Hand-over note, visit to a farm-machinery rental firm

They want an electric multicopter that sprays crops, to rent out by the day to small farms with wet, terraced or odd-shaped fields where a tractor can't go. They plan on 400 a year. Price should sit in the middle of the market: it has to earn its rent, but nobody will pay for luxury.

What it has to do:
- Carry 10 L of spray and hover with a full tank for about ten minutes on one charge.
- Spray out a tank within 5 minutes, over a strip at least 3 m wide, from about 2 m above the crop. It flies programmed lines and holds its height over the crop.
- Be refilled and given a fresh battery within 3 minutes, in gloves and without tools. The filling opening must be at least 50 mm clear.
- Travel in their vans' bays, 800 x 800 mm and 650 mm high, with nothing taken off except the battery. Renters lose loose parts.
- Weigh no more than 20 kg with battery and empty tank, so that one person can lift it out.
- Take off from 80 mm stubble, and stand with a full tank on a 10 degree slope.

Renters are beginners. A landing at three times the machine's full weight must bend nothing. A 30 N sideways knock at the tip of a spray nozzle must do no damage. Rotor blades, arms and legs will still get broken, and the depot must be able to replace each with hand tools.

It works outdoors from 0 to 40 °C, in sun, dust and its own mist of pesticide and liquid fertiliser, and gets wiped down but seldom properly cleaned. Mist must stay away from the control electronics.

## Design

I start with weight, because everything else hangs on it. The liquid is 10 kg if it weighs as much as water; of a heavier fertiliser less may go in. My budget for the machine with battery and dry tank is 14.5 kg, but a metal frame and the wiring could bring it nearer 17 kg, so I size the lift for 27 kg. Each of four rotors then carries 27 x 9.81 / 4 = 66 N in hover. For the structure I take a rotor's full thrust of 128 N and a quarter more for gusts, 160 N at the end of an arm. The landing case is 27 x 9.81 x 3 = 795 N, or 199 N per leg if all four share it.

**Four rotors or six**

With the motors 650 mm from the centre, neighbours stand 919 mm apart, and 762 mm propellers leave 157 mm between their tips. Six on the same circle would stand 650 mm apart. With the same gap they shrink to 493 mm, and the disc area falls from 1.82 to 1.15 m². Ideal hover power rises by √(1.82/1.15), or 26%. Six could survive a dead motor and four can't. I take four for the flying time, and accept that risk. But it mustn't fall on anyone. Nothing on board sees people, so renters must keep everyone, themselves included, out of the field while it flies. I order a flight controller that can hold it inside the field's edge, entered with the programmed lines, and stop the other rotors when one fails. Both are switched on at the depot, and must be tried over empty ground before the first one is rented out. By then the margin inside the edge, a need still missed, also has to be worked out, from the speed, the height, the wind and the time the stop takes. It may leave a strip unsprayed.

A propeller needs 2.35 N m at 3,040 rpm in hover and 4.5 N m at 4,230 rpm for full thrust. A bought outrunner rated at 2.5 N m, with a 4.5 N m peak, drives it directly, with no reducer. At 110 rpm/V, full thrust takes 38.5 V of the pack's 44.4 V and leaves 5.9 V for losses, so a nearly flat pack gives less. Hover draws about 3.4 kW, or 76 A. A 710 Wh pack with a fifth in reserve lasts 710 x 0.8 / 3,400 h, ten minutes.

**Getting it into the van**

Even without propellers the open machine is 919 + 92 = 1,011 mm wide, so the arms must move. Unplugged arms would need three high-current contacts and a hose joint each, in pesticide mist, and would be loose parts. Arms folded downward meet the legs: 200 mm above the ground a leg passes about 320 mm from the centre, almost under the hinge at 295 mm. So the arms fold sideways round the body, by 130 degrees. The motors end up 327 mm from the centre, and with the blades folded back along the arms the package is about 690 mm square.

Each hinge is a milled 7075 fork and tongue on an 8 mm stainless steel pin. Opposite the pin, a captive thumb screw drives a 60 degree cone into a seat 0.3 mm off its axis, which wedges the stop faces together. I estimate 600 N. The motor's peak torque over the 40 mm between pin and cone asks for 4.5 / 0.04 = 112 N. Lift is the harder case: 160 N x 0.355 m = 57 N m, which pin and cone hold with about 3 kN between them, some 20 mm below the collar's upper edge. That exceeds the wedge's preload, and so does hover with 1.2 kN, so the joint shifts slightly at every take-off. The lock needs a stronger wedge, and wear there needs a cycling test. Disc springs keep a folded arm from swinging.

The arm tubes are 7075, 30 mm with a 1 mm wall. At the edge of the frame clamp, 459 mm from the motor, they see 160 x 459 / 639 mm³ = 115 MPa, a quarter of what the alloy bears. Carbon tube of the same section would save 0.23 kg in all, under 1% of the full weight.

The blades are moulded in glass-filled nylon over bronze sleeves; at 1,600 a year of each hand, two moulds pay. Each turns on an 8 mm shoulder bolt between a hub and a top plate. Its pull at top speed, an estimated 2.4 kN, crosses 118 mm² beside the sleeve: 20 MPa on average. The peak at the sleeve, and fatigue in warm, damp nylon, have yet to be worked out and spin-tested.

**Tank, battery and frame in one stack**

The tank hangs lowest, with the battery above it and the frame on top. The liquid's middle lies 19 mm from the centre, so emptying the tank hardly shifts the balance. Four 8 mm steel hangers screw into the same milled sockets that hold the legs, so the weight of tank and battery reaches the legs without hanging from the unsupported middle of the plates. The pack slides in from the tail between flared lips, rides over two ramps and drops behind them; a strap through its handle secures it. Its two plugs hang behind it, to one side.

The tank is rotationally moulded HDPE, since 400 a year doesn't pay for blow-moulding tools. Its floor slopes to a sump and carries the pump, whose inserts sit in blind pockets so that no screw pierces the floor. Filler neck and outlet boss are turned from HDPE and spin-welded on.

The frame is two laser-cut 6061 plates, 50 mm deep over all, with milled arm clamps between them. The potted speed controllers lie on the 2 mm lower plate, which cools them. Under the motors they would get more air, but also every knock. The upper plate is the floor of a closed room for the control electronics. Leads pass it in grommets, a 3 mm port lets the barometer read the outside air, and a vacuum-formed ASA canopy seals on foam round its edge.

**Spraying without a boom**

A boom for a 3 m strip would need folding too, and would catch on everything. I hang one 110 degree fan nozzle under each motor, where the downwash carries the spray. Four at 0.6 L/min make 2.4 L/min, and 10 L is gone in 4.2 minutes. The bought diaphragm pump gives exactly 2.4 L/min at 3 bar, so a worn one will show. Clear hoses run from a manifold under the belly through the arms, beside three phase leads each. They pass the hinges unbroken, over rounded mouths, and their slack lies in a bow between the plates.

**Legs**

Two bent 6061 loops of 16 x 1.5 mm tube stand 574 mm apart, tied by two cross tubes in moulded clamps. One cross tube carries the height radar, the lowest thing above the skids.

**Putting it together, and mending it**

Controllers and manifold go on the lower plate first, then the loops with their sockets, arm roots, arms, leads and hoses, and walls. The upper plate closes the frame with the electronics already on it. Tray, tank with pump, cross tubes, canopy and battery follow, and the propellers come last. Blades come off from above. An arm unpins at its hinge, but its leads, whose plugs are sealed in shrink sleeve, and its hose must first be parted and drawn out of the frame. A loop's ends point in different directions, so it comes down only with its two sockets: tank and cross tubes off, then eight screws that also clamp two arms.

**Check against the brief**

- 10 L: to be tested. My sum gives about 10.3 L to the top, which is little air, so the first tanks must be measured.
- Ten minutes' hover: to be tested. It is ten on paper, with nothing over for the pump and the electronics.
- Tank out in 5 minutes: met, 4.2 with a fresh pump. The 3 m strip, the programmed lines and the height-holding are to be tested.
- Turnaround in 3 minutes: to be tested. The fill screen alone passes 10 L in about 75 s, but the air can leave only by the vent's 3 mm bore, which about doubles that. The neck needs an air passage, which isn't in the model yet. Its mouth is 58 mm clear: met.
- Van bay: met, about 690 mm square and 559 mm high.
- 20 kg: met by the 14.5 kg budget, and still at 17 kg; to be weighed. Full, it may pass 25 kg, where many countries' rules get stricter; the firm must still say where it will fly.
- Stubble: met on firm ground, 92 mm under the radar. If the skids sink more than 12 mm in wet soil, they need wider feet; to be tested.
- Slope: met. It rocks 2 to 3 degrees onto its skid tubes, which are straight to 175 mm fore and aft. With the centre of mass below the arms' 428 mm, it stands to about 18 degrees.
- Triple-weight landing: missed on one skid. With all four sharing, a leg sees 199 N x 152 mm / 227 mm³ = 133 MPa at its socket; on two it is 266 MPa, about where 6061 yields. The legs need a stronger tube, then a drop test.
- 30 N knock: to be tested. It puts 191 MPa in the drop rod's neck and about 37 MPa in the nozzle's acetal thread.
- Depot repair: met for blades, changed in matched pairs. Arms and legs also come off with hand tools, and a hot-air gun for the sleeves, but slowly; how slowly is to be tested.
- Mist: the closed room is to be tested, and its open port needs a membrane first. To be tested too are the controllers' cooling at 40 °C, where I expect the plate about 30 K warmer, and what that does to the pack 9 mm below.
- Sun, dust and chemicals: not shown. Hoses, plastics and the open motors must be tried in sun, dust and the liquids used.
- Price: not costed. Parts, moulds and labour must be added up for 400 a year and compared with the market.

One more weakness is mine. No fuse stands before the rotors; the pack protects itself, and pulling the plugs is the only hard disconnect. As the pack must let the current of all four rotors pass, it can't guard one rotor's thinner lead, so before release each rotor needs a fuse of its own, tested to hold at full thrust. That need is missed, and the model still lacks these fuses. Their rating has to be worked out, between the 51 A that a rotor draws at full thrust and what its lead bears; they must break a full pack's 50.4 V at its short-circuit current, and room must be found for them on the power board.

design.py (build123d, millimetres) builds the pieces and their assembly, and ends with product, the parts list, where each made piece names the folder of its shop programs. Its other words: bodies: what moves as one, the first standing still; joins: how the copies of a body hold; joints: a tree, each at 0 in the pose drawn; stops: copies that meet at the end of a range; followers: pushed along until they touch; order: each copy with the way it comes from, and how far; show: about six seconds of the product at work; carries: the load of its use; yearly: how many are made in a year; spec: the ratings, loads, sizes and flows of such a product; drives: what moves each axis; tools: tool points with their payload; balances: it walks, flies, swims or balances; harnesses: wires and cables with their ends, holds and runs, cut to length. Part 1 of 4:

FILE: design.py
"""Four-rotor crop sprayer, 10 L. The nose, with the filler, points to -x; the arms fold sideways round the body."""

import functools
import math

from build123d import *


# Layout. Places on an arm are radii from the centre; heights on it count from its axis.
ARM_Z = 428
ARM_ANGLES = (225, 315, 45, 135)  # front left, rear left, rear right, front right
MOTOR_R = 650
FOLD_R = 295
FOLD = 130  # clockwise from above
SPINS = (-1, 1, -1, 1)  # 1 is anticlockwise from above
ROTOR_ANGLES = (-23, 5, -10, 78)
VALVE_ANGLES = (245, 220, 165, 255)
CLEAR = {3: 3.4, 4: 4.5, 5: 5.5, 6: 6.6, 8: 9}  # ISO 273 medium
PITCH = {3: 0.5, 4: 0.7, 5: 0.8, 6: 1, 8: 1.25, 10: 1.5, 12: 1.75}  # ISO 261 coarse
LEAD_IN, TAP_RUNOUT = 0.5, 3

# Centre frame. A plan is (front, rear, half width, x + y along the corner faces).
BELLY_Z, DECK_Z = 401, 451
FLOOR_T, DECK_T = 2, 1.5
FLOOR_Z, ROOF_Z = BELLY_Z + FLOOR_T, DECK_Z - DECK_T
PLATE_PLAN = (179, 203, 162, 290)
PLATE_CORNER = 12
FLOOR_EDGE = 0.3  # chamfer on the lower plate's rim, which a hand passes at each change of the battery
WALL_PLAN = (167, 190, 150, 270)
WALL_T, WALL_BEND = 1, 2
WALL_GAP = 0.4
WALL_TAB, WALL_RELIEF = (12, 16), 1  # a wall's two feet lie clamped under the spacers
SPACER_D, SPACER_TAP, SPACER_IN = 8, 10, 10
WALLS, SPACER_AT = {180: WALL_PLAN[0], 0: WALL_PLAN[1], 270: WALL_PLAN[2], 90: WALL_PLAN[2]}, 52  # direction and distance; its spacers from its middle
SEAT_R, SEAT_L, SEAT_W = 168, 46, 48
SEAT_SCREWS = [(x, y) for x in (-18, 18) for y in (-19.5, 19.5)]
SEAT_SPLIT, SEAT_WAIST, SEAT_WINDOW = 0.5, 36, 24
DOWEL_X, DOWEL, DOWEL_TIGHT, DOWEL_SLIP = -17.5, (4, 12), 3.98, 4.05  # tight in the lower seat, it clocks and keeps the arm
BAYS = (270, 0, 90, 180)  # the side on which each arm's speed controller lies
ESC_R, ESC = 108, (70, 36, 15)
ESC_SCREWS = [(x, y) for x in (-30, 30) for y in (-13, 13)]
ESC_POWER_R, ESC_SIGNAL = 134, (134, 30)
DRAIN_R, DRAIN_D = 120, 4.5
STATIC_PORT = 3  # under the flight controller: the room under the canopy breathes through it, and the barometer reads the outside air
INSIDE_R = 4.5  # inside corners left by an 8 mm cutter
# Hole, bore and panel. Most are slit, and close on their leads once these are laid; those in the deck are bedded in silicone
GROMMETS = {"Large": (20, 16, FLOOR_T), "Small": (13, 4, FLOOR_T), "Hose": (10, 6, FLOOR_T), "Wall": (8, 5, WALL_T),
            "Main": (20, 15, DECK_T), "Supply": (20, 9, DECK_T), "Loom": (13, 4, DECK_T), "Signal": (8, 1.8, DECK_T)}
CLOSED_GROMMETS, GROMMET_LIP, GROMMET_RIM = ("Large", "Hose", "Wall"), 2, 1.5
SPRAY_HOLE, RADAR_HOLE, LAMP_HOLE, MAIN_HOLE = (-68, 124), (70, -124), (-68, -124), (152, -96)
LAMP_AT = (-86, -136)
COAX_HOLES = [(-146, -80), (-146, 80)]
AERIALS = [(-200, -92), (-200, 92)]
AERIAL_EAR, AERIAL_HOLE, AERIAL_L = 22, 6.5, 140
COAX_Y, COAX_Z = 86, 428
SOCKETS = [(186, -102), (206, -132)]
SOCKET, SOCKET_MOUTH, SOCKET_EAR, MAIN_LEAD_Z = (16, 26, 48), (11, 22, 12), 30, 374
PLUG_H = 30

# Canopy
CANOPY_PLAN = (183, 207, 166, 296)
CANOPY_SHEET, CANOPY_T = 2, 1.5
RIM_Z, LEDGE_Z, CROWN_Z = 445, 454.5, 559
LEDGE_W, RIM_DRAFT = 9, 6
FACET_LEAN = (8, 32, 17, 13, 24)  # front, rear, sides, front corners, rear corners
CROWN_X, CROWN_R = -40, 440
CANOPY_CORNER, CREASE_R = 16, 10
PANEL_X, PANEL_Z, PANEL_DEPTH, PANEL_LEAN, PANEL_RAMP = (-104, 96), 474, 4.5, 9, 35  # sunk into each side, it runs out toward the dome
SEAL_T, SEAL_W = 3, 5  # the canopy squeezes it by a third
CANOPY_SCREW_Z, CANOPY_WASHER_T = 465, 1
BRACKET_T, BRACKET_BEND, BRACKET_H, BRACKET_W = 1.5, 1.5, 23, 18
BRACKET_FOOT, CLINCH_HOLE = (12, 52), 5.4

# Arms and folds
TUBE_D, TUBE_WALL, TUBE_FIT = 30, 1, 30.2
TUBE_IN_R, TUBE_OUT_R = 143, 665
SLEEVE_D, SLEEVE_L = 34, 54
COLLAR_T, COLLAR_H, COLLAR_CORNER = 14, 36, 2
COLLAR_BORE, BORE_ROUND, BORE_CHAMFER = 25, 3, 1.5  # leads and hose slide over the rounded mouth
PIN_Y, KNUCKLE_R, KNUCKLE_H = -26.5, 8, 18
HEEL = (5, 12)  # the tongue's flat that meets the fork's side when the arm is folded
PIN_D, PIN_HEAD_D, PIN_PLAY, PIN_CHAMFER = 8, 10, 0.03, 0.3
PIN_SCREW, PIN_TAP, PIN_RELIEF, PIN_SLOT = 5, 8.5, (7.6, 0.8), 1.5
# Two disc springs pull the pin's head onto the tongue with 970 N: about 3 N m, or 9 N at the motor, keep a folded arm where it is
SHIM, EAR_PLAY = (8, 14, 1), 0.3  # DIN 988
FOLD_SPRING, FOLD_SPRING_FREE, FOLD_SPRING_H = (8.2, 16, 0.9), 1.25, 1  # DIN 2093 A
# The lock screw's cone bears on the inboard flank of its seat, and so wedges the stop faces together: about 600 N at 1.5 N m. It catches an arm 3 degrees short of home
LOCK_X, LOCK_Z, LOCK_DRAW = 8, -4, 0.3
LOCK_Y, LOCK_REACH, LOCK_LUG = (18.5, 35), 16, (-11, 10)  # the fork's lug reaches over the tongue's collar
CONE_ANGLE, CONE_TIP, CONE_MOUTH, CONE_DRAIN = 60, 3, 9, 2.5
LOCK_D, LOCK_TURNS, LOCK_RELIEF = 8, 4, (6.2, 2)
GUIDE_D, GUIDE_Y, GUIDE_PLAY = 10, 22.5, 0.05  # the screw's collar takes the side load, and stops in its bore when the cone is clear
KNOB_D, KNOB_Y, KNOB_FLUTES, KNOB_FLUTE = 24, (36, 45), 12, (5, 1)  # flute: diameter, depth
KNOB_BORE, KNOB_PLAY, KNOB_PIN = 6, 0.05, (2, 16)
DETENT_R, DIMPLE_D, DIMPLE_ANGLE = 9, 2.2, 120  # a sprung ball clicks into the knob, so that it can't shake loose
PLUNGER, PLUNGER_BALL, PLUNGER_STROKE, PLUNGER_GAP = (5, 12), 3, 0.9, 0.4  # gap: from its nose to the knob of a locked arm
RIVET_X, RIVET_HOLE = 30, 4.1

# Motor pods, drop rods and nozzles
POD_L, POD_W, POD_FOOT_W = 22, 44, 32
POD_TOP, POD_BOTTOM = 21, -28
POD_DISC_D, POD_DISC_T = 54, 4
POD_TAPER = (-10, -16)
POD_SLIT, PINCH_Z, POD_KEY_HOLE = 3.4, -22, 4.05  # the side screws key the pod to the tube
MOTOR_PCD = 44
FLANGE_D, FLANGE_T, FLANGE_H = 36, 7, 12
FLANGE_SCREWS = [(x, y) for x in (-7, 7) for y in (-11, 11)]
ROD_D, ROD_FOOT_D, ROD_L, ROD_FLARE = 13, 18, 99, 50
ROD_STUD, ROD_TAP, ROD_TAP_L, ROD_HOLLOW = 8, 10, 12, 60
NOZZLE_Z = POD_BOTTOM - FLANGE_H - ROD_L
INLET_H, INLET_X, INLET_RISE = 9, 15, 12
NOZZLE_H, NOZZLE_CAP_H = 37, 28
TIP_BORE = 0.8
BUSH_D, BUSH_T, BUSH_CABLE, BUSH_HOSE = 29.6, 6, (4.5, 10.5), (-7, 6)  # holes: height, diameter

# Motors and propellers; heights count from the motor's foot, those of the blades from the hub's
MOTOR_D, MOTOR_H = 91.6, 47
BELL_SEAMS, BELL_SEAM = (15, 38), 0.4  # between the steel ring and its two aluminium rims
SLOTS, POLES = 36, 42
STATOR_D, STATOR_Z, STATOR_H = 81, 15, 20
MOTOR_BEARING = (12, 24, 6)  # 6901
BEARING_Z = (5, 33)
LEAD_X = 36
HUB_PCD, HUB_D, HUB_DISC_T, HUB_BAR_T = 23, 62, 4, 11
HUB_W, HUB_BLOCK_L, TOP_PLATE_T = 24, 23, 3
PIVOT_R, PIVOT_D, PIVOT_L, PIVOT_THREAD, PIVOT_THREAD_L = 28, 8, 16, 6, 6.5
PIVOT_PLAY, PIVOT_SLEEVE_D = 0.04, 10  # the sleeve is moulded into the blade
ROOT_W, ROOT_T, EYE_D, EYE_H = 30, 5, 16, 8  # 2.4 kN at top speed are 20 MPa beside the sleeve
BLADE_WASHER, BLADE_SHIM = (8.2, 20, 0.5), (8, 14, 0.5)
BLADE_SPRING, BLADE_SPRING_FREE, BLADE_SPRING_H = (8.2, 16, 0.4), 0.9, 0.6  # DIN 2093 C; its 135 N give a drag of about 0.2 N m
BLADE_Z = HUB_BAR_T + BLADE_WASHER[2] + EYE_H / 2
HUB_H = BLADE_Z + EYE_H / 2 + BLADE_SHIM[2] + BLADE_SPRING_H
BLADE_FOLD = 90  # each way
BLADE_EDGE = 0.8
# A 30 inch propeller, reckoned at 66 N for 2.35 N m and 3040 rpm (laden hover), and at 128 N for 4.5 N m and 4230 rpm.
# The blades are weighed, and fitted in pairs that agree within 10 g mm.
# Their sections: radius, chord ahead of the pivot line, chord, angle, thickness, rise
BLADE_ROWS = [(44, ROOT_W / 2, ROOT_W, 0, ROOT_T, 0), (58, 15, 32, 5, 4.8, 0), (76, 17, 42, 14, 4.6, 0), (96, 21, 56, 20, 4.5, 0), (125, 23, 64, 20, 4.5, 0.5), (165, 22, 61, 17, 4.3, 1.5),
              (210, 20, 54, 14, 4, 2.5), (255, 17, 47, 11.5, 3.6, 4), (300, 14, 39, 10, 3.1, 5.5), (340, 10, 30, 9, 2.6, 7), (366, 5, 21, 8, 2.1, 8), (381, -2, 10, 8, 1.6, 8.5)]

# Landing gear
LEG_D, LEG_WALL, LEG_BEND, LEG_FIT = 16, 1.5, 55, 16.2
SKID_SLEEVE_D, SKID_SLEEVE_L, SKID_SLEEVE_X, SKID_SLEEVE_BORE = 24, 28, 78, 15.6
SKID_SLEEVE_TAPER = (20, 7)  # diameter at each end, length
SKID_X, SKID_Y, SKID_Z = 237, 287, SKID_SLEEVE_D / 2
HIP, HIP_Z = 192, 388
LEG_END_R, LEG_BOLT_R = 182, 204
LEG_SOCKET_R, LEG_SOCKET_W, LEG_SOCKET_H, LEG_FLANGE_T = (164, 222), 22, 24, 5
CROSS_D, CROSS_WALL, CROSS_Z = 14, 1, 124
TEE_WALL, TEE_RUN, TEE_BRANCH, TEE_SPLIT = 3, 36, 34, 0.3
TEE_EAR_D = 10
RADAR, RADAR_CLAMP, RADAR_SCREW = (88, 76, 22), (32, 20, 9.5), 11.5

# Tank, battery and pump
TANK_PLAN = (178, 178, 160, 272)
TANK_TOP, TANK_BAND, SUMP_TOP, SUMP_Z = 313, 236, 166, 141
SUMP_X, SUMP_TOP_D, SUMP_D = -98, 104, 60
TANK_WALL, TANK_CORNER, TANK_EDGE = 3, 14, 7
FILLER_X, SHOULDER_W, SHOULDER_Z = -238, 88, (268, 248)  # floor of the shoulder at its nose and its root
NECK_D, NECK_PITCH, NECK_TOP, NECK_BORE = 72, 3, 340, 62
NECK_FLANGE, NECK_RELIEF, SCREEN_SEAT, NECK_SPIGOT = (78, 8), (68, 5), (65, 1.7), 67  # diameter and height
SCREEN_T, SCREEN_H, SCREEN_HOLE = 1.5, 45, 2.5
CAP_D, CAP_H, CAP_T, CAP_EDGE = 98, 22, 2.5, 3
CAP_FLUTES, CAP_FLUTE = 18, (10, 1.2)  # diameter and depth
CAP_SEAT_D, CAP_SEAL_D, CAP_SEAL_T = 69, 69.6, 2
HANGER, HANGER_D = 122, 8
HANGER_STUD, HANGER_SPIGOT, HANGER_PLAY, HANGER_RELIEF = 6, 10, 0.04, (4.6, 1.6)  # the plain shank stands in the leg socket and takes the bending
HANGER_Z = (291, 323, 398)  # foot, end of the lower stud, top
LUG_HOLE, LUG_FLARE, LUG_WASHER = 11, 1, (6.4, 18, 1.6)
LUG_SLEEVE = (6.2, 10)  # as long as the lug is thick: the nuts clamp it and not the plastic
HANGERS = [(x, y) for x, y in ((-HANGER, -HANGER), (HANGER, -HANGER), (HANGER, HANGER), (-HANGER, HANGER))]
SCOOP_AT, SCOOP_R, LUG_T, LUG_EDGE = 191, 33, 12, 5.5
GROOVE_R, GROOVE_DEPTH, GROOVE_X = 40, 3, (-102, 154)
VENT_AT, VENT_HOLE = (155, -97), 10
VENT_PORT, VENT_PORT_Z = 2, 21  # air comes in under the vent's head
BOSS_D, BOSS_H, BOSS_SPIGOT, OUTLET_THREAD = 30, 11, 22, 16
OUTLET_Z = 116
TRAY_T, TRAY_BEND, TRAY_LIP = 2, 2, 14
LIP_X, WING_L, WING_FLARE = (-65, 60), 24, 25  # the lips' flared ends steer the pack in
HUMP_H, HUMP_SLOPES, HUMP_W = 4, (40, 20), 16  # the pack rides in over two ramps and drops behind them
BATTERY_TILT = 1.2  # by which its handle lifts it out again
PAD_T, PAD_W, PAD_Y = 1, 20, 61
STRAP_W, STRAP_T, STRAP_BAR = 20, 1.2, (128, 134)  # from a bar of the tray through the pack's handle
BUMPERS, BUMPER, BUMPER_HOLE = [(-94, -50), (-94, 50)], (14, 9.5), 6  # they keep the pack's nose down
BATTERY, BATTERY_X, BATTERY_EDGE, BATTERY_LID, BATTERY_LEAD_Y = (224, 160, 76), 10, 3, 10, -62
HANDLE_X, HANDLE_H, HANDLE_W, HANDLE_D = 150, 51, 90, 10
BATTERY_Z, BATTERY_TAIL = TANK_TOP + TRAY_T + PAD_T, BATTERY_X + BATTERY[0] / 2
PUMP_X, PUMP_Z, PUMP_L, PUMP_PORT_X = -38, 146, 138, 86
CHEEK_Y, CHEEK_T, CHEEK_BEND, CHEEK_X = 26, 2, 2, (-6, 62)
PUMP_SCREWS = [(x, PUMP_Z + z) for x in (4, 52) for z in (-12, 12)]
METER_X, METER_Y, METER_L = 28, 45, 48
METER_SCREWS, METER_EAR_T, METER_NUT_HOLE = [(METER_X + x, PUMP_Z + 18) for x in (-9, 9)], 3, 4.2
TANK_INSERTS, TANK_INSERT, WEB_L, WEB_Y = [(x, y) for x in (-24, 24) for y in (-14, 12)], (8, 11), 68, -22  # pressed hot into blind pockets of the tank's floor
WEB_HOLE, WEB_WASHER = 5.5, (4.3, 12, 1)  # wide holes take up the scatter of the tank's shrinkage
# The manifold hangs outside under the belly, so that no joint of the hoses lies in the frame
MANIFOLD_AT, MANIFOLD_PORTS, MANIFOLD_EARS = (49, 122), (-21, -7, 7, 21), [(-14, -16), (14, -16)]
MANIFOLD, MANIFOLD_EAR_T, MANIFOLD_OUT, MANIFOLD_IN = (58, 16, 16), 3, 10, 41

# Electronics on the deck
BOARD, BOARD_T, STANDOFF_H = (76, 110), 1.6, 10
BOARD_HOLES = [(x, y) for x in (-33, 33) for y in (-50, 50)]
POWER_X, HUB_X, BOARD_Z = 78, -86, DECK_Z + STANDOFF_H
CONTROLLER, DAMPER_H, CONTROLLER_EAR_T = (56, 66, 18), 8, 3
DAMPERS = [(x, y) for x in (-22, 22) for y in (-38, 38)]
CONTROLLER_PORTS = {"motors": (-18, -20, 8), "gnss": (-18, 0, 6), "hub": (-18, 20, 11), "receiver": (0, -22, 3), "radio": (0, 22, 4)}  # x, y, pins (JST GH)
POST_X, POST_Y, POST_H, GNSS, GNSS_EAR_T = -38, 33, 76, (56, 14), 3  # two posts, so that the compass points ahead
RADIO, RADIOS = (50, 28, 12), [(-56, -96), (-56, 96)]
TIE_MOUNTS = {"power 1": (-92, 68), "power 2": (16, 68), "signal 1": (96, 84), "signal 2": (4, 84), "signal 3": (-14, -88), "radar": (70, -84)}
TIE_MOUNT_H = 4

UP = (Align.CENTER, Align.CENTER, Align.MIN)
DOWN = (Align.CENTER, Align.CENTER, Align.MAX)


def tan(angle):
    return math.tan(math.radians(angle))


def polar(radius, angle, side=0):
    """The place at that radius along a ray, and so far to the left of it."""
    c, s = math.cos(math.radians(angle)), math.sin(math.radians(angle))
    return (radius * c - side * s, radius * s + side * c)


def circle_of(diameter, count=4, start=45):
    return [polar(diameter / 2, start + k * 360 / count) for k in range(count)]


def octagon(plan, inset=0):
    """Corners of a plan, anticlockwise from the near side's front end. inset: one for all sides, or front, rear, sides, front corners, rear corners."""
    insets = inset if isinstance(inset, (tuple, list)) else [inset] * 5
    front, rear, side = (size - less for size, less in zip(plan[:3], insets))
    fore, aft = (plan[3] - less * math.sqrt(2) for less in insets[3:])
    return [(side - fore, -side), (aft - side, -side), (rear, rear - aft), (rear, aft - rear), (aft - side, side), (side - fore, side), (-front, fore - front), (-front, front - fore)]


def rounded_polygon(corners, radius, plane=Plane.XY):
    with BuildSketch(plane) as outline:
        Polygon(*corners, align=None)
        fillet(outline.vertices(), radius)
    return outline.sketch


def half_section(points):
    """(radius, z) points as a face to revolve about z."""
    with BuildSketch(Plane.XZ) as section:
        Polygon(*points, align=None)
    return section.sketch


def turned(points):
    with BuildPart() as piece:
        revolve(half_section(points), Axis.Z)
    return piece.part


def ear(start, end, width):
    """Adds a round-ended strip between two centres to the open sketch."""
    start, end = Vector(start), Vector(end)
    with Locations((start + end) / 2):
        SlotCenterToCenter((end - start).length, width, math.degrees(math.atan2(end.Y - start.Y, end.X - start.X)))


def kinks(sketch):
    """The corners at which an outline is not smooth."""
    edges = sketch.face().outer_wire().order_edges()
    places = [a @ 1 for a, b in zip(edges, edges[1:] + edges[:1]) if (a % 1).get_angle(b % 0) > 5]
    return [v for v in sketch.vertices() if any((Vector(v) - p).length < 1e-4 for p in places)]


def level_edges(part, z):
    return [e for e in part.edges() if all(abs((e @ t).Z - z) < 1e-3 for t in (0, 0.37, 1))]


def round_edges(part, diameter):
    return part.edges().filter_by(GeomType.CIRCLE).filter_by(lambda e: abs(e.radius - diameter / 2) < 1e-3)


# ---------------------------------------------------------------- canopy

def side_panel(inset):
    """What the far side's sunk panel takes away."""
    y = CANOPY_PLAN[2] - LEDGE_W - (PANEL_Z - LEDGE_Z) * tan(FACET_LEAN[2]) - PANEL_DEPTH
    floor, height = Plane(Pos(sum(PANEL_X) / 2, y, PANEL_Z) * Rot(PANEL_LEAN - 90, 0, 0)), CROWN_Z - PANEL_Z
    with BuildPart() as room:
        for rise in (0, 3 * PANEL_DEPTH):
            grow = inset * tan(PANEL_RAMP / 2) + rise / tan(PANEL_RAMP)
            with BuildSketch(floor.offset(rise - inset)), Locations((0, -height / 2)):
                RectangleRounded(PANEL_X[1] - PANEL_X[0] + 2 * grow, height + 2 * grow, 4 + grow)
        loft(ruled=True)
        fillet(room.faces().sort_by(Axis(floor.origin, floor.z_dir))[0].edges(), 3 + inset)
    return room.part


@functools.cache
def canopy_body(inset, below=0):
    """Rim, ledge, eight facets and dome, so far inside the outer skin; the rim runs on by below."""
    def ring(z, insets, radius):
        return rounded_polygon(octagon(CANOPY_PLAN, insets), radius, Plane.XY.offset(z))

    def facets(z):
        return [LEDGE_W + (z - LEDGE_Z) * tan(lean) + inset / math.cos(math.radians(lean)) for lean in FACET_LEAN]

    foot = LEDGE_Z - 2 * CANOPY_SHEET
    with BuildPart() as body:
        for z in (foot, CROWN_Z + 1):
            with BuildSketch(Plane.XY.offset(z)):
                Polygon(*octagon(CANOPY_PLAN, facets(z)), align=None)
        loft(ruled=True)
        fillet([e for e in body.edges() if abs((e % 0).Z) > 0.5], CANOPY_CORNER - inset)
        with Locations((CROWN_X, 0, CROWN_Z - CROWN_R)):
            Sphere(CROWN_R - inset, rotation=(0, 90, 0), mode=Mode.INTERSECT)
        fillet(body.faces().filter_by(GeomType.SPHERE)[0].edges(), CREASE_R - inset)
        mirror(add(side_panel(inset), mode=Mode.SUBTRACT), Plane.XZ, Mode.SUBTRACT)
        with BuildPart() as rim:
            loft([ring(z, inset + (z - RIM_Z) * tan(RIM_DRAFT), CANOPY_CORNER - inset) for z in (RIM_Z - below, LEDGE_Z - inset)], ruled=True)
            fillet(level_edges(rim, LEDGE_Z - inset), CANOPY_SHEET + CANOPY_T - inset)
    return body.part


def canopy_seats():
    """For each corner facet: the place of its screw on the outer skin, z outward."""
    seats = []
    for angle in ARM_ANGLES:
        lean = FACET_LEAN[3] if polar(1, angle)[0] < 0 else FACET_LEAN[4]
        radius = CANOPY_PLAN[3] / math.sqrt(2) - LEDGE_W - (CANOPY_SCREW_Z - LEDGE_Z) * tan(lean)
        seats.append(Rot(0, 0, angle) * Pos(radius, 0, CANOPY_SCREW_Z) * Rot(0, 90 - lean, 0))
    return seats


def make_canopy():
    with BuildPart() as canopy:
        add(canopy_body(0))
        add(canopy_body(CANOPY_T, 1), mode=Mode.SUBTRACT)
        with Locations(*canopy_seats()):
            Cylinder(CLEAR[5] / 2, 3 * CANOPY_SHEET, mode=Mode.SUBTRACT)
    return canopy.part


# ---------------------------------------------------------------- tank

FLOOR_SLOPE = math.degrees(math.atan2(TANK_BAND - SUMP_TOP, TANK_PLAN[1] - SUMP_X - SUMP_TOP_D / 2))
FLOOR_SEAT = Pos(METER_X - 5, 0, SUMP_TOP + (METER_X - 5 - SUMP_X - SUMP_TOP_D / 2) * tan(FLOOR_SLOPE)) * Rot(0, -FLOOR_SLOPE, 0)  # where the pump hangs


def scoop(inset):
    """The room for a hanger's nut under its lug."""
    with BuildPart() as room:
        Cylinder(SCOOP_R + inset, TANK_TOP - LUG_T + inset, align=UP)
        fillet(room.edges().sort_by(Axis.Z)[-1], 4 + inset)
    return room.part


def groove(inset):
    """Stiffens the tank's top, and takes the tip of a ramp or the strap of the battery tray."""
    with BuildPart() as room:
        with BuildSketch():
            SlotCenterToCenter(GROOVE_X[1] - GROOVE_X[0], 2 * (GROOVE_R + inset))
            split(bisect_by=Plane.XZ)
        revolve(axis=Axis.X)
    return room.part


def insert_boss(inset):
    with BuildPart() as boss:
        Cylinder(TANK_INSERT[0] / 2 + inset, 2 * (TANK_INSERT[1] + inset))
        if inset:
            fillet(boss.edges().sort_by(Axis.Z)[-1], inset)
    return boss.part


def creases(part, above, below):
    """The sharp edges that lie between those heights."""
    sides = {}
    for face in part.faces():
        for edge in face.edges():
            sides.setdefault(edge, []).append(face.normal_at(edge @ 0.5))
    return [edge for edge, normals in sides.items() if normals[0].get_angle(normals[-1]) > 12 and above + 0.5 < (edge @ 0.5).Z < below - 0.5]


@functools.cache
def tank_body(inset):
    """Sump, funnel, band and filler shoulder, so far inside the outer skin."""
    def throat(across, z):
        corners = [(SUMP_X + x, y) for x, y in circle_of(across / math.cos(math.pi / 8), 8, 247.5)]
        return rounded_polygon(corners, TANK_CORNER - inset, Plane.XY.offset(z))

    def band(z):
        return rounded_polygon(octagon(TANK_PLAN, inset), TANK_CORNER - inset, Plane.XY.offset(z))

    top, knee = TANK_TOP - inset, TANK_BAND + 0.6 * inset
    nose, root = FILLER_X - SHOULDER_W / 2, -TANK_PLAN[0]
    with BuildPart() as body:
        loft([throat(SUMP_D - inset, SUMP_Z + inset), throat(SUMP_TOP_D - inset, SUMP_TOP + inset), band(knee), band(top)], ruled=True)
        fillet(level_edges(body, knee), TANK_CORNER - 2 - inset)
        fillet(level_edges(body, SUMP_Z + inset), TANK_EDGE - inset)
        with BuildPart() as shoulder:
            with BuildSketch(Plane.XY.offset(top)):
                with Locations((FILLER_X + SHOULDER_W / 2, 0)):
                    SlotCenterToCenter(SHOULDER_W, SHOULDER_W - 2 * inset)
            extrude(amount=SUMP_TOP - top)
            split(bisect_by=Plane((nose, 0, SHOULDER_Z[0] + inset), z_dir=(SHOULDER_Z[0] - SHOULDER_Z[1], 0, root - nose)))
            fillet(shoulder.faces().filter_by(lambda f: f.normal_at().Z < -0.5)[0].edges(), TANK_EDGE - inset)
        fillet([e for e in body.edges() if all(abs((e @ t).X - root - inset) < 1e-3 and abs((e @ t).Y) < SHOULDER_W / 2 + 1 for t in (0, 0.5, 1))], 3 + inset)
        with Locations(*[Pos(x, y) * Rot(0, 0, angle) for (x, y), angle in zip(circle_of(2 * SCOOP_AT, start=ARM_ANGLES[0]), ARM_ANGLES)]):
            add(scoop(inset), mode=Mode.SUBTRACT)
        fillet(creases(body.part, SUMP_TOP + inset, top), LUG_EDGE - inset)
        fillet(level_edges(body, top), LUG_EDGE - inset)
        with Locations(*[(sum(GROOVE_X) / 2, y, TANK_TOP + GROOVE_R - GROOVE_DEPTH) for y in (-PAD_Y, 0, PAD_Y)]):
            add(groove(inset), mode=Mode.SUBTRACT)
        hole, lug, flare = LUG_HOLE / 2 + inset, LUG_T / 2 - inset, LUG_FLARE
        with Locations(*[(x, y, TANK_TOP - LUG_T / 2) for x, y in HANGERS]):  # moulded through, so that the wall seals round each hanger
            add(turned([(0, -lug), (hole + flare, -lug), (hole, flare - lug), (hole, lug - flare), (hole + flare, lug), (0, lug)]), mode=Mode.SUBTRACT)
        with Locations(*[FLOOR_SEAT * Pos(x, y) for x, y in TANK_INSERTS]):  # the wall closes over each insert
            add(insert_boss(inset), mode=Mode.SUBTRACT)
    return body.part


def make_tank():
    with BuildPart() as tank:
        add(tank_body(0))
        add(tank_body(TANK_WALL), mode=Mode.SUBTRACT)
        ports = [(Pos(FILLER_X, 0, TANK_TOP), NECK_SPIGOT), (Pos(SUMP_X, 0, SUMP_Z), BOSS_SPIGOT), (Pos(*VENT_AT, TANK_TOP), VENT_HOLE)]
        for place, diameter in ports:
            with Locations(place):
                Cylinder(diameter / 2, 4 * TANK_WALL, mode=Mode.SUBTRACT)
    return tank.part


NECK_H, NECK_CHAMFER = NECK_TOP - TANK_TOP, 2


def make_filler_neck():
    """Spin-welded into the shoulder; z = 0 lies on the tank. M72 x 3."""
    bore, spigot, flange, relief, crest = (size / 2 for size in (NECK_BORE, NECK_SPIGOT, NECK_FLANGE[0], NECK_RELIEF[0], NECK_D))
    seat, run_out = NECK_FLANGE[1], NECK_FLANGE[1] + NECK_RELIEF[1]
    with BuildPart() as neck:
        revolve(half_section([(bore, -TANK_WALL), (spigot, -TANK_WALL), (spigot, 0), (flange, 0), (flange, seat), (relief, seat), (relief, run_out), (crest, run_out), (crest, NECK_H), (bore, NECK_H)]), Axis.Z)
        chamfer(round_edges(neck, NECK_D).sort_by(Axis.Z)[-1], NECK_CHAMFER)
        chamfer(round_edges(neck, NECK_SPIGOT).sort_by(Axis.Z)[0], LEAD_IN)
        with Locations((0, 0, NECK_H)):  # the screen lies below the rim, on which the cap seals
            Hole(SCREEN_SEAT[0] / 2, SCREEN_SEAT[1])
    return neck.part


def flutes(diameter, count, flute):
    """Centres of the grip flutes round a rim."""
    return circle_of(diameter + flute[0] - 2 * flute[1], count, 0)


def make_tank_cap():
    """z = 0 is the inside of its top, where the seal lies."""
    with BuildPart() as cap:
        with Locations((0, 0, CAP_T - CAP_H)):
            Cylinder(CAP_D / 2, CAP_H, align=UP)
            Cylinder(CAP_SEAT_D / 2, CAP_H - CAP_T, align=UP, mode=Mode.SUBTRACT)
            Cylinder(NECK_D / 2, CAP_H - CAP_T - CAP_SEAL_T, align=UP, mode=Mode.SUBTRACT)
        fillet(level_edges(cap, CAP_T), CAP_EDGE)
        chamfer(round_edges(cap, CAP_D).sort_by(Axis.Z)[0], LEAD_IN)
        with Locations(*flutes(CAP_D, CAP_FLUTES, CAP_FLUTE)):
            Hole(CAP_FLUTE[0] / 2)
    return cap.part


def make_cap_seal():
    with BuildPart() as seal:
        Cylinder(CAP_SEAL_D / 2, CAP_SEAL_T, align=UP)
        Hole(NECK_BORE / 2 - 2)
    return seal.part


SCREEN_HOLES = [(0, 0)] + [p for ring in (1, 2, 3) for p in circle_of(16 * ring, 8 * ring)]


def make_fill_screen():
    mouth = NECK_BORE / 2 - 0.5
    floor, rim = mouth - SCREEN_H * tan(3), SCREEN_SEAT[0] / 2 - 0.3
    with BuildPart() as screen:
        revolve(half_section([(0, -SCREEN_H), (floor, -SCREEN_H), (mouth, 0), (rim, 0), (rim, SCREEN_T), (mouth - SCREEN_T, SCREEN_T), (floor - SCREEN_T, SCREEN_T - SCREEN_H), (0, SCREEN_T - SCREEN_H)]), Axis.Z)
        fillet(level_edges(screen, SCREEN_T - SCREEN_H) + list(round_edges(screen, 2 * mouth)), 0.4)
        with Locations(*SCREEN_HOLES):
            Hole(SCREEN_HOLE / 2)
    return screen.part


def make_outlet_boss():
    """Spin-welded into the sump; z = 0 lies on the tank."""
    with BuildPart() as boss:
        Cylinder(BOSS_D / 2, BOSS_H, align=DOWN)
        Cylinder(BOSS_SPIGOT / 2, TANK_WALL, align=UP)
        chamfer(level_edges(boss, TANK_WALL) + level_edges(boss, -BOSS_H), LEAD_IN)
        Hole(OUTLET_THREAD / 2)
    return boss.part


def bent(corners, thickness, radius, plane):
    """Section of a bent strip. corners: one face; the metal lies to the left of it."""
    points = [Vector(*p) for p in corners]
    normals = [Vector(a.Y - b.Y, b.X - a.X).normalized() for a, b in zip(points, points[1:])]
    other = [p + (m + n) * (thickness / (1 + m.dot(n))) for p, m, n in zip(points, normals[:1] + normals, normals + normals[-1:])]
    with BuildSketch(plane) as strip:
        Polygon(*points, *other[::-1], align=None)
        for right, left, m, n in zip(points[1:], other[1:], normals, normals[1:]):
            for corner, size in zip((right, left) if m.cross(n).Z > 0 else (left, right), (radius + thickness, radius)):
                fillet(strip.vertices().sort_by_distance(corner)[0], size)
    return strip.sketch


TRAY_HALF = BATTERY[1] / 2 + 1 + TRAY_T  # to the outside of a lip
TRAY_NOSE, TRAY_STOP_W = BATTERY_X - BATTERY[0] / 2 - 0.5 - TRAY_T, 70
TRAY_ROUND = TRAY_T + TRAY_BEND  # outside a bend
# Underside of a ramp: its foot behind the pack's rounded edge, its crest, and its tip down in the tank's groove
HUMP_FOOT, HUMP_TOP = BATTERY_TAIL - 2, PAD_T + HUMP_H
HUMP_CREST = HUMP_FOOT + HUMP_TOP / tan(HUMP_SLOPES[0])
HUMP = [(HUMP_FOOT, 0), (HUMP_CREST, HUMP_TOP), (HUMP_CREST + (HUMP_TOP + TRAY_T) / tan(HUMP_SLOPES[1]), -TRAY_T)]
WING_X, WING_Z = LIP_X[1] + 2 * TRAY_ROUND, TRAY_ROUND + 1  # where a lip's end bends out, and its lower edge


def tray_floor():
    half, nose, tail = TRAY_HALF - TRAY_ROUND - TRAY_T, TRAY_NOSE + TRAY_ROUND + TRAY_T, HUMP_FOOT - 2 * TRAY_ROUND
    with BuildSketch() as floor:
        with Locations(((nose + tail) / 2, 0)):
            RectangleRounded(tail - nose, 2 * half, 3)
            with GridLocations(100, 0, 2, 1):
                RectangleRounded(86, 96, 10, mode=Mode.SUBTRACT)
        for x, y in HANGERS:
            ear((tail - 9 if x > 0 else nose + 16, math.copysign(half - 4, y)), (x, y), 18)
        with Locations(*HANGERS):
            Circle(CLEAR[HANGER_STUD] / 2, mode=Mode.SUBTRACT)
        with Locations((STRAP_BAR[1], 0)):
            RectangleRounded(STRAP_BAR[1] - tail + 6, STRAP_W + 16, 4, align=(Align.MAX, Align.CENTER))
        with Locations((STRAP_BAR[0] - 2, 0)):
            SlotCenterToCenter(STRAP_W, 4, 90, mode=Mode.SUBTRACT)
    return floor.sketch


def make_battery_tray():
    flare = polar(WING_L, WING_FLARE)
    with BuildPart() as tray:
        extrude(tray_floor(), TRAY_T)
        extrude(bent([(TRAY_NOSE, TRAY_LIP), (TRAY_NOSE, 0), (TRAY_NOSE + 10, 0)], TRAY_T, TRAY_BEND, Plane.XZ), TRAY_STOP_W / 2, both=True)
        extrude(bent([(TRAY_HALF - 10, 0), (TRAY_HALF, 0), (TRAY_HALF, TRAY_LIP)], TRAY_T, TRAY_BEND, Plane.YZ.offset(LIP_X[0])), LIP_X[1] - LIP_X[0])
        inside = TRAY_HALF - TRAY_T
        extrude(bent([(LIP_X[1], inside), (WING_X, inside), (WING_X + flare[0], inside + flare[1])], TRAY_T, TRAY_BEND, Plane.XY.offset(WING_Z)), TRAY_LIP - WING_Z)
        extrude(bent([(HUMP_FOOT - 12, 0), *HUMP], TRAY_T, TRAY_BEND, Plane.XZ.offset(-PAD_Y)), HUMP_W / 2, both=True)
        mirror(about=Plane.XZ)
    return tray.part


PAD_L = BATTERY[0] - 24


def make_battery_pad():
    """A hard strip on which the pack slides."""
    with BuildPart() as pad:
        with BuildSketch():
            RectangleRounded(PAD_L, PAD_W, 3)
        extrude(amount=PAD_T)
    return pad.part


CHEEK_TOP = -CHEEK_T - CHEEK_BEND


def cheek_outline(plane=Plane.XY):
    """The hanging cheek from its bend down, in the bracket's x and z; its foot is level in the product."""
    def own(x, z):
        p = (FLOOR_SEAT.inverse() * Pos(x, 0, z)).position
        return (p.X, p.Z)

    with BuildSketch(plane) as cheek:
        Polygon((WEB_L / 2, CHEEK_TOP), (-WEB_L / 2, CHEEK_TOP), (-WEB_L / 2, CHEEK_TOP - 1), *[own(x, PUMP_Z - 18) for x in CHEEK_X], (WEB_L / 2, CHEEK_TOP - 1), align=None)
        fillet(cheek.vertices().sort_by(Axis.Y)[:2], 4)
        for places, diameter in ((PUMP_SCREWS, CLEAR[3]), (METER_SCREWS, METER_NUT_HOLE)):
            with Locations(*[own(x, z) for x, z in places]):
                Circle(diameter / 2, mode=Mode.SUBTRACT)
    return cheek.sketch


def make_pump_bracket():
    """z = 0 is the web's face toward the tank; x runs up the floor."""
    outside = CHEEK_Y + CHEEK_T
    with BuildPart() as bracket:
        extrude(bent([(outside, CHEEK_TOP - 1), (outside, 0), (WEB_Y, 0)], CHEEK_T, CHEEK_BEND, Plane.YZ), WEB_L / 2, both=True)
        with Locations(*TANK_INSERTS):
            Hole(WEB_HOLE / 2)
        extrude(cheek_outline(Plane.XZ.offset(-outside)), CHEEK_T)
    return bracket.part


# ---------------------------------------------------------------- centre frame

FRAME_SCREWS = [polar(SEAT_R + x, angle, y) for angle in ARM_ANGLES for x, y in SEAT_SCREWS]
ESC_FIXINGS = [polar(ESC_R + x, bay, y) for bay in BAYS for x, y in ESC_SCREWS]
MANIFOLD_FIXINGS = [(MANIFOLD_AT[0] + x, MANIFOLD_AT[1] + y) for x, y in MANIFOLD_EARS]
HOSE_HOLES = [(MANIFOLD_AT[0] + x, MANIFOLD_AT[1]) for x in MANIFOLD_PORTS]
BOARD_FIXINGS = [(centre + x, y) for centre in (POWER_X, HUB_X) for x, y in BOARD_HOLES]
POSTS = [(POST_X, -POST_Y), (POST_X, POST_Y)]
SPACERS = [polar(distance - SPACER_IN, angle, s * SPACER_AT) for angle, distance in WALLS.items() for s in (-1, 1)]
SPACER_L = ROOF_Z - FLOOR_Z - WALL_T
SUPPLY_HOLES, SIGNAL_HOLES = [polar(ESC_POWER_R, bay) for bay in BAYS], [polar(ESC_SIGNAL[0], bay, ESC_SIGNAL[1]) for bay in BAYS]
FLOOR_GROMMETS = {"Large": [MAIN_HOLE], "Small": [SPRAY_HOLE, RADAR_HOLE], "Hose": HOSE_HOLES}
DECK_GROMMETS = {"Main": [MAIN_HOLE], "Supply": SUPPLY_HOLES, "Loom": [SPRAY_HOLE, RADAR_HOLE], "Signal": [*SIGNAL_HOLES, LAMP_HOLE, *COAX_HOLES]}


def make_lower_plate():
    """Also the speed controllers' heat sink: with the seats, arms and legs on it, their 80 W warm them by about 30 K."""
    with BuildPart() as plate:
        with BuildSketch() as outline:
            add(rounded_polygon(octagon(PLATE_PLAN), PLATE_CORNER))
            for x, y in AERIALS:
                ear((x / 2, y), (x, y), AERIAL_EAR)
            ear(Vector(SOCKETS[0]) * 2 - Vector(SOCKETS[1]), SOCKETS[1], SOCKET_EAR)
            fillet(kinks(outline.sketch_local), 3)
        extrude(amount=FLOOR_T)
        chamfer(plate.edges().filter_by(Plane.XY), FLOOR_EDGE)
        holes = [(FRAME_SCREWS + SPACERS + MANIFOLD_FIXINGS, CLEAR[4]), (circle_of(2 * DRAIN_R), DRAIN_D), (AERIALS, AERIAL_HOLE), ([LAMP_AT], CLEAR[8]),
                 (ESC_FIXINGS + SOCKETS, CLEAR[3]), (BUMPERS, BUMPER_HOLE)]
        for places, diameter in holes + [(places, GROMMETS[size][0]) for size, places in FLOOR_GROMMETS.items()]:
            with Locations(*places):
                Hole(diameter / 2)
    return plate.part


def make_upper_plate():
    """The floor of the dry room under the canopy: a screw or a grommet shuts each hole but the static port."""
    with BuildPart() as plate:
        extrude(rounded_polygon(octagon(PLATE_PLAN), PLATE_CORNER), DECK_T)
        Hole(STATIC_PORT / 2)
        for places, diameter in [(FRAME_SCREWS + SPACERS + POSTS, CLEAR[4]), (BOARD_FIXINGS + DAMPERS, CLEAR[3])] + [(places, GROMMETS[size][0]) for size, places in DECK_GROMMETS.items()]:
            with Locations(*places):
                Hole(diameter / 2)
    return plate.part


WALL_H = ROOF_Z - FLOOR_Z - WALL_GAP
WALL_NOTCH = (WALL_TAB[0] + 2 * WALL_RELIEF, WALL_BEND + 2 * WALL_T)


def wall_sizes(distance):
    """Half the flat middle of the wall at that distance from the centre, and the length of the wing that runs on to a seat."""
    half = WALL_PLAN[3] - distance
    wing = (distance - half) / math.sqrt(2) - SEAT_W / 2 - 1
    return (half, wing) if wing > 0 else (distance - WALL_T - (SEAT_W / 2 + 0.5) * math.sqrt(2), 0)


def wall(distance, holes=()):
    """Outer face on y = 0, inside toward +y. With the two screws of its feet out, it slides off and bares a speed controller."""
    half, wing = wall_sizes(distance)
    with BuildPart() as panel:
        if wing:
            x, y = polar(wing, 45)
            extrude(bent([(-half - x, y), (-half, 0), (half, 0), (half + x, y)], WALL_T, WALL_BEND, Plane.XY), WALL_H)
        else:
            Box(2 * half, WALL_T, WALL_H, align=(Align.CENTER, Align.MIN, Align.MIN))
        for x in (-SPACER_AT, SPACER_AT):
            with Locations((x, 0, 0)):
                Box(WALL_NOTCH[0], 4 * WALL_T, WALL_NOTCH[1], align=UP, mode=Mode.SUBTRACT)
            extrude(bent([(0, WALL_NOTCH[1]), (0, 0), (WALL_TAB[1], 0)], WALL_T, WALL_BEND, Plane.YZ.offset(x)), WALL_TAB[0] / 2, both=True)
            with Locations((x, SPACER_IN, 0)):
                Hole(CLEAR[4] / 2)
        for x in holes:
            with Locations((x, 0, COAX_Z - FLOOR_Z)):
                Cylinder(GROMMETS["Wall"][0] / 2, 4 * WALL_T, rotation=(90, 0, 0), mode=Mode.SUBTRACT)
    return panel.part


def make_front_wall():
    return wall(WALLS[180], (-COAX_Y, COAX_Y))


def make_rear_wall():
    return wall(WALLS[0])


def make_side_wall():
    return wall(WALLS[90])


def seat(bottom, top, hole):
    """Half of the clamp that holds an arm between the plates; the tube lies along x."""
    with BuildPart() as half:
        with BuildSketch(Plane.XY.offset(bottom)):
            RectangleRounded(SEAT_L, SEAT_W, 2)
            with Locations((0, SEAT_WAIST), (0, -SEAT_WAIST)):
                RectangleRounded(SEAT_WINDOW + 2, SEAT_WAIST, 5.5, mode=Mode.SUBTRACT)
            RectangleRounded(SEAT_WINDOW, SEAT_WINDOW, 5.5, mode=Mode.SUBTRACT)
        extrude(amount=top - bottom)
        Cylinder(TUBE_D / 2, SEAT_L, rotation=(0, 90, 0), mode=Mode.SUBTRACT)
        with Locations(*SEAT_SCREWS):
            Hole(hole / 2)
    return half.part


def make_lower_seat():
    with BuildPart() as half:
        add(seat(FLOOR_Z - ARM_Z, -SEAT_SPLIT, CLEAR[4]))
        with Locations((DOWEL_X, 0)):
            Hole(DOWEL_TIGHT / 2)
    return half.part


def make_upper_seat():
    return seat(SEAT_SPLIT, ROOF_Z - ARM_Z, 4)


def pillar(length):
    with BuildPart() as piece:
        Cylinder(SPACER_D / 2, length, align=UP)
        chamfer(round_edges(piece, SPACER_D), LEAD_IN)
        with Locations((0, 0, 0), (0, 0, length)):
            Hole(4 / 2, SPACER_TAP)
            Hole((4 - PITCH[4]) / 2, SPACER_TAP + TAP_RUNOUT)
    return piece.part


def make_spacer():
    return pillar(SPACER_L)


def make_gnss_post():
    return pillar(POST_H)


BRACKET_R = SEAT_R + SEAT_SCREWS[-1][0]


def bracket_heel(lean):
    """From the bracket's screws out to where the canopy's inner skin would meet the deck."""
    return CANOPY_PLAN[3] / math.sqrt(2) - LEDGE_W - CANOPY_T / math.cos(math.radians(lean)) + (LEDGE_Z - DECK_Z) * tan(lean) - BRACKET_R


def clinch_rise(lean):
    return CANOPY_SCREW_Z - DECK_Z - polar(CANOPY_T, lean)[1]


def canopy_bracket(lean):
    heel, rise = bracket_heel(lean), clinch_rise(lean)
    x, z = polar(BRACKET_H, 90 + lean)
    with BuildPart() as bracket:
        with BuildSketch():
            RectangleRounded(*BRACKET_FOOT, 3)
            with Locations(*[(0, y) for _, y in SEAT_SCREWS[2:]]):
                Circle(CLEAR[4] / 2, mode=Mode.SUBTRACT)
        extrude(amount=BRACKET_T)
        extrude(bent([(0, 0), (heel, 0), (heel + x, z)], BRACKET_T, BRACKET_BEND, Plane.XZ), BRACKET_W / 2, both=True)
        with Locations(Pos(heel - rise * tan(lean), 0, rise) * Rot(0, 90 - lean, 0)):
            Hole(CLINCH_HOLE / 2, 2 * BRACKET_T)
    return bracket.part


def make_front_canopy_bracket():
    return canopy_bracket(FACET_LEAN[3])


def make_rear_canopy_bracket():
    return canopy_bracket(FACET_LEAN[4])


# ---------------------------------------------------------------- arms

INNER_TUBE_L = FOLD_R - COLLAR_T - TUBE_IN_R
OUTER_TUBE_L = TUBE_OUT_R - FOLD_R - COLLAR_T
INNER_TUBE_HOLES = [(FOLD_R - RIVET_X - TUBE_IN_R, RIVET_HOLE)]
OUTER_TUBE_HOLES = [(RIVET_X - COLLAR_T, RIVET_HOLE), (MOTOR_R - FOLD_R - COLLAR_T, POD_KEY_HOLE)]
TUBE_DOWEL_X = SEAT_R + DOWEL_X - TUBE_IN_R


def tube(diameter, thickness, length, holes=()):
    """Along x from 0, with cross holes along y."""
    with BuildPart() as piece:
        with BuildSketch(Plane.YZ):
            Circle(diameter / 2)
            Circle(diameter / 2 - thickness, mode=Mode.SUBTRACT)
        extrude(amount=length)
        for x, size in holes:
            with Locations(Pos(x, 0, 0) * Rot(90, 0, 0)):
                Hole(size / 2)
    return piece.part


def make_inner_tube():
    with BuildPart() as piece:
        add(tube(TUBE_D, TUBE_WALL, INNER_TUBE_L, INNER_TUBE_HOLES))
        with Locations((TUBE_DOWEL_X, 0)):
            Cylinder(DOWEL_SLIP / 2, TUBE_D, align=DOWN, mode=Mode.SUBTRACT)
    return piece.part


def make_outer_tube():
    return tube(TUBE_D, TUBE_WALL, OUTER_TUBE_L, OUTER_TUBE_HOLES)


CHEEK_Z = KNUCKLE_H / 2 + SHIM[2]
FORK_EARS = [(-COLLAR_H / 2, -CHEEK_Z), (CHEEK_Z + EAR_PLAY, COLLAR_H / 2)]
PIN_FOOT = -COLLAR_H / 2 - SHIM[2] - 2 * FOLD_SPRING_H
PIN_ASIDE = -PIN_Y - COLLAR_H / 2
HEEL_FLAT = [polar(PIN_ASIDE, 90 + FOLD, along) for along in HEEL]
GUIDE_STOP = GUIDE_Y + LOCK_TURNS * PITCH[LOCK_D]
CONE_DEPTH = CONE_MOUTH / 2 / tan(CONE_ANGLE / 2)
CONE_Y = [COLLAR_H / 2 - CONE_DEPTH + (LOCK_DRAW + diameter / 2) / tan(CONE_ANGLE / 2) for diameter in (CONE_TIP, GUIDE_D - GUIDE_PLAY)]
DIMPLE_DEPTH = DIMPLE_D / 2 / tan(DIMPLE_ANGLE / 2)
DIMPLES = circle_of(2 * DETENT_R, KNOB_FLUTES, 0)


def fold_half(way, collar):
    """x = 0 is the stop face; the sleeve points along way. The pin stands at -y, the lock screw at +y."""
    with BuildPart() as half:
        extrude(collar, way * COLLAR_T)
        with BuildSketch(Plane.YZ):
            Circle(SLEEVE_D / 2)
        extrude(amount=way * SLEEVE_L)
        with BuildSketch(Plane.YZ.offset(way * COLLAR_T)):
            Circle(TUBE_FIT / 2)
        extrude(amount=way * SLEEVE_L, mode=Mode.SUBTRACT)
        for place, diameter in ((Rot(0, 90, 0), COLLAR_BORE), (Pos(way * RIVET_X, 0) * Rot(90, 0, 0), RIVET_HOLE)):
            with Locations(place):
                Hole(diameter / 2)
        along = Axis((0, 0, 0), (way, 0, 0))
        chamfer(round_edges(half, TUBE_FIT).sort_by(along)[-1], LEAD_IN)
        chamfer(round_edges(half, COLLAR_BORE).sort_by(along)[-1], BORE_CHAMFER)
        fillet(round_edges(half, COLLAR_BORE).sort_by(along)[0], BORE_ROUND)
    return half.part


def make_fold_fork():
    with BuildSketch(Plane.YZ) as collar:
        Rectangle(COLLAR_H, COLLAR_H)
        fillet(collar.vertices().group_by(Axis.X)[-1], COLLAR_CORNER)
        with Locations((0, LOCK_LUG[0])):
            Rectangle(LOCK_Y[1], LOCK_LUG[1] - LOCK_LUG[0], align=Align.MIN)
        fillet([v for v in collar.vertices() if round(v.X, 3) == COLLAR_H / 2 and round(v.Y, 3) in LOCK_LUG], INSIDE_R)
        for low, high in FORK_EARS:
            with Locations((PIN_Y - KNUCKLE_R, low)):
                Rectangle(3 * KNUCKLE_R, high - low, align=Align.MIN)
    with BuildPart() as fork:
        add(fold_half(-1, collar.sketch))
        for (low, high), bore in zip(FORK_EARS, (PIN_D, PIN_HEAD_D)):
            with Locations((0, PIN_Y, low)):
                Cylinder(KNUCKLE_R, high - low, align=UP)
                Cylinder(bore / 2, high - low, align=UP, mode=Mode.SUBTRACT)
        with BuildSketch(Plane.YZ):
            add(collar.sketch_local)
            split(bisect_by=Plane.YZ.offset(LOCK_Y[0]))
        extrude(amount=LOCK_REACH)
        for z, diameter, top in ((LOCK_Z, GUIDE_D, GUIDE_STOP), (LOCK_Z, LOCK_D, LOCK_Y[1]), (LOCK_Z + DETENT_R, PLUNGER[0], LOCK_Y[1])):
            with Locations(Pos(LOCK_X, 0, z) * Rot(-90, 0, 0)):
                Cylinder(diameter / 2, top, align=UP, mode=Mode.SUBTRACT)
    return fork.part

def make_fold_tongue():
    with BuildSketch(Plane.YZ) as collar:
        RectangleRounded(COLLAR_H, COLLAR_H, COLLAR_CORNER)
    with BuildPart() as tongue:
        add(fold_half(1, collar.sketch))
        with BuildSketch(), Locations((0, PIN_Y)):
            Circle(KNUCKLE_R)
            Polygon((0, PIN_ASIDE), (0, 0), polar(KNUCKLE_R, 90 + FOLD), *HEEL_FLAT, (COLLAR_T, -KNUCKLE_R / 2), (COLLAR_T, PIN_ASIDE), align=None)
            Circle(PIN_D / 2, mode=Mode.SUBTRACT)
        extrude(amount=KNUCKLE_H / 2, both=True)
        with Locations(Pos(LOCK_X + LOCK_DRAW, COLLAR_H / 2, LOCK_Z) * Rot(90, 0, 0)):
            Cone(CONE_MOUTH / 2, 0, CONE_DEPTH, align=UP, mode=Mode.SUBTRACT)
            Hole(CONE_DRAIN / 2, COLLAR_H / 2)
    return tongue.part


def make_fold_pin():
    """z = 0 lies on the arm's axis. The head slides in the upper ear and bears on the tongue's washer; a driver holds it by its slot."""
    shank, head, neck, top = (PIN_D - PIN_PLAY) / 2, (PIN_HEAD_D - PIN_PLAY) / 2, PIN_RELIEF[0] / 2, COLLAR_H / 2
    with BuildPart() as pin:
        revolve(half_section([(0, PIN_FOOT), (shank, PIN_FOOT), (shank, CHEEK_Z - PIN_RELIEF[1]), (neck, CHEEK_Z - PIN_RELIEF[1]), (neck, CHEEK_Z), (head, CHEEK_Z), (head, top), (0, top)]), Axis.Z)
        chamfer(level_edges(pin, top) + level_edges(pin, PIN_FOOT), PIN_CHAMFER)
        with Locations((0, 0, PIN_FOOT)):
            Hole(PIN_SCREW / 2, PIN_TAP)
            Hole((PIN_SCREW - PITCH[PIN_SCREW]) / 2, PIN_TAP + TAP_RUNOUT)
        with Locations((0, 0, top)):
            Box(PIN_HEAD_D, PIN_SLOT, PIN_SLOT, align=DOWN, mode=Mode.SUBTRACT)
    return pin.part


def make_lock_screw():
    """z counts from the arm's axis, with the arm locked. It goes into the lug from the inside, so that it can't be lost."""
    guide, neck, crest, spigot = (GUIDE_D - GUIDE_PLAY) / 2, LOCK_RELIEF[0] / 2, LOCK_D / 2, (KNOB_BORE - KNOB_PLAY) / 2
    with BuildPart() as screw:
        revolve(half_section([(0, CONE_Y[0]), (CONE_TIP / 2, CONE_Y[0]), (guide, CONE_Y[1]), (guide, GUIDE_Y), (neck, GUIDE_Y), (neck, GUIDE_Y + LOCK_RELIEF[1]),
                              (crest, GUIDE_Y + LOCK_RELIEF[1]), (crest, KNOB_Y[0]), (spigot, KNOB_Y[0]), (spigot, KNOB_Y[1]), (0, KNOB_Y[1])]), Axis.Z)
        chamfer(level_edges(screw, KNOB_Y[1]) + [round_edges(screw, LOCK_D).sort_by(Axis.Z)[-1]], LEAD_IN)
        with Locations(Pos(0, 0, sum(KNOB_Y) / 2) * Rot(0, 90, 0)):
            Hole(KNOB_PIN[0] / 2)
    return screw.part


def make_lock_knob():
    """z = 0 is its face toward the lug."""
    height = KNOB_Y[1] - KNOB_Y[0]
    with BuildPart() as knob:
        Cylinder(KNOB_D / 2, height, align=UP)
        chamfer(level_edges(knob, height), LEAD_IN)
        Hole(KNOB_BORE / 2)
        with Locations(*flutes(KNOB_D, KNOB_FLUTES, KNOB_FLUTE)):
            Hole(KNOB_FLUTE[0] / 2)
        with Locations(*DIMPLES):
            Cone(DIMPLE_D / 2, 0, DIMPLE_DEPTH, align=UP, mode=Mode.SUBTRACT)
        with Locations(Pos(0, 0, height / 2) * Rot(0, 90, 0)):
            Hole(KNOB_PIN[0] / 2)
    return knob.part


POD_TAP = 6


def make_motor_pod():
    """A slit clamp on the tube's end, with the motor's seat on top and the drop rod's underneath."""
    side = [(POD_FOOT_W / 2, POD_BOTTOM), (POD_FOOT_W / 2, POD_TAPER[1]), (POD_W / 2, POD_TAPER[0]), (POD_W / 2, POD_TOP)]
    with BuildPart() as pod:
        with BuildSketch(Plane.YZ) as clamp:
            Polygon(*side, *[(-y, z) for y, z in side[::-1]], align=None)
            fillet([v for v in clamp.vertices() if round(v.Y, 3) in POD_TAPER], 6)
        extrude(amount=POD_L / 2, both=True)
        with Locations((0, 0, POD_TOP)):
            Cylinder(POD_DISC_D / 2, POD_DISC_T, align=DOWN)
        with Locations(Rot(0, 90, 0)):
            Hole(TUBE_D / 2)
        chamfer(round_edges(pod, TUBE_D).sort_by(Axis.X)[0], LEAD_IN)
        Box(POD_L, POD_SLIT, -POD_BOTTOM, align=DOWN, mode=Mode.SUBTRACT)
        with Locations(*circle_of(MOTOR_PCD)):
            Hole(CLEAR[4] / 2)
        with Locations(Rot(90, 0, 0), Pos(0, 0, PINCH_Z) * Rot(90, 0, 0)):
            Hole(4 / 2)
        with Locations(Pos(0, POD_FOOT_W / 2, PINCH_Z) * Rot(90, 0, 0)):
            Hole(CLEAR[4] / 2, POD_FOOT_W / 2)
        with Locations(*[(x, y, POD_BOTTOM) for x, y in FLANGE_SCREWS]):
            Hole(3 / 2, POD_TAP)
            Hole((3 - PITCH[3]) / 2, POD_TAP + TAP_RUNOUT)
    return pod.part


def make_end_bush():
    """Shuts the tube's end and grips the motor leads and the hose; its y is up in the product."""
    with BuildPart() as bush:
        Cylinder(BUSH_D / 2, BUSH_T, align=UP)
        for height, diameter in (BUSH_CABLE, BUSH_HOSE):
            with Locations((0, height)):
                Hole(diameter / 2)
    return bush.part


def make_rod_flange():
    with BuildPart() as flange:
        Cylinder(FLANGE_D / 2, FLANGE_T, align=DOWN)
        chamfer(round_edges(flange, FLANGE_D), LEAD_IN)
        Cylinder(ROD_D / 2, FLANGE_H, align=DOWN)
        Hole(ROD_STUD / 2)
        with Locations(*FLANGE_SCREWS):
            Hole(CLEAR[3] / 2)
    return flange.part


ROD_STUD_L, ROD_RELIEF = FLANGE_H - 0.4, (6.4, 1.6)  # M8 x 1 stud, set with thread lock; its relief: diameter, width


def make_drop_rod():
    """z = 0 is the shoulder under the flange; the nozzle screws into the foot."""
    stud, neck = ROD_STUD / 2, ROD_RELIEF[0] / 2
    with BuildPart() as rod:
        revolve(half_section([(0, ROD_STUD_L), (0, -ROD_L), (ROD_FOOT_D / 2, -ROD_L), (ROD_FOOT_D / 2, ROD_TAP_L - ROD_L), (ROD_D / 2, ROD_FLARE - ROD_L), (ROD_D / 2, 0),
                              (neck, 0), (neck, ROD_RELIEF[1]), (stud, ROD_RELIEF[1]), (stud, ROD_STUD_L)]), Axis.Z)
        chamfer(level_edges(rod, ROD_STUD_L) + level_edges(rod, -ROD_L), LEAD_IN)
        with Locations((0, 0, -ROD_L)):
            Hole(ROD_TAP / 2, ROD_TAP_L)
            Hole((ROD_TAP - PITCH[ROD_TAP]) / 2, ROD_HOLLOW)
    return rod.part


# ---------------------------------------------------------------- propellers

PIVOTS = [(PIVOT_R, 0), (-PIVOT_R, 0)]
PIVOT_SEAT_Z = HUB_H + TOP_PLATE_T - PIVOT_L
HUB_PILOT = 10  # on the bell's spigot


def make_propeller_hub():
    with BuildPart() as hub:
        with BuildSketch() as foot:
            Circle(HUB_D / 2)
            SlotCenterToCenter(2 * PIVOT_R, HUB_W)
            fillet([v for v in foot.vertices() if abs(math.hypot(v.X, v.Y) - HUB_D / 2) < 1e-3], 6)
        extrude(amount=HUB_DISC_T)
        with BuildSketch():
            SlotCenterToCenter(2 * PIVOT_R, HUB_W)
        extrude(amount=HUB_BAR_T)
        Box(HUB_BLOCK_L, HUB_W, HUB_H, align=UP)
        Hole(HUB_PILOT / 2)
        with Locations(*circle_of(HUB_PCD)):
            Hole(CLEAR[3] / 2)
        with Locations(*[(x, y, HUB_BAR_T) for x, y in PIVOTS]):
            Hole(PIVOT_THREAD / 2)
            Hole(PIVOT_D / 2, HUB_BAR_T - PIVOT_SEAT_Z)
    return hub.part


def make_hub_plate():
    with BuildPart() as plate:
        with BuildSketch():
            SlotCenterToCenter(2 * PIVOT_R, HUB_W)
        extrude(amount=TOP_PLATE_T)
        with Locations(*circle_of(HUB_PCD)):
            Hole(CLEAR[3] / 2)
        with Locations(*PIVOTS):
            Hole(PIVOT_D / 2)
    return plate.part
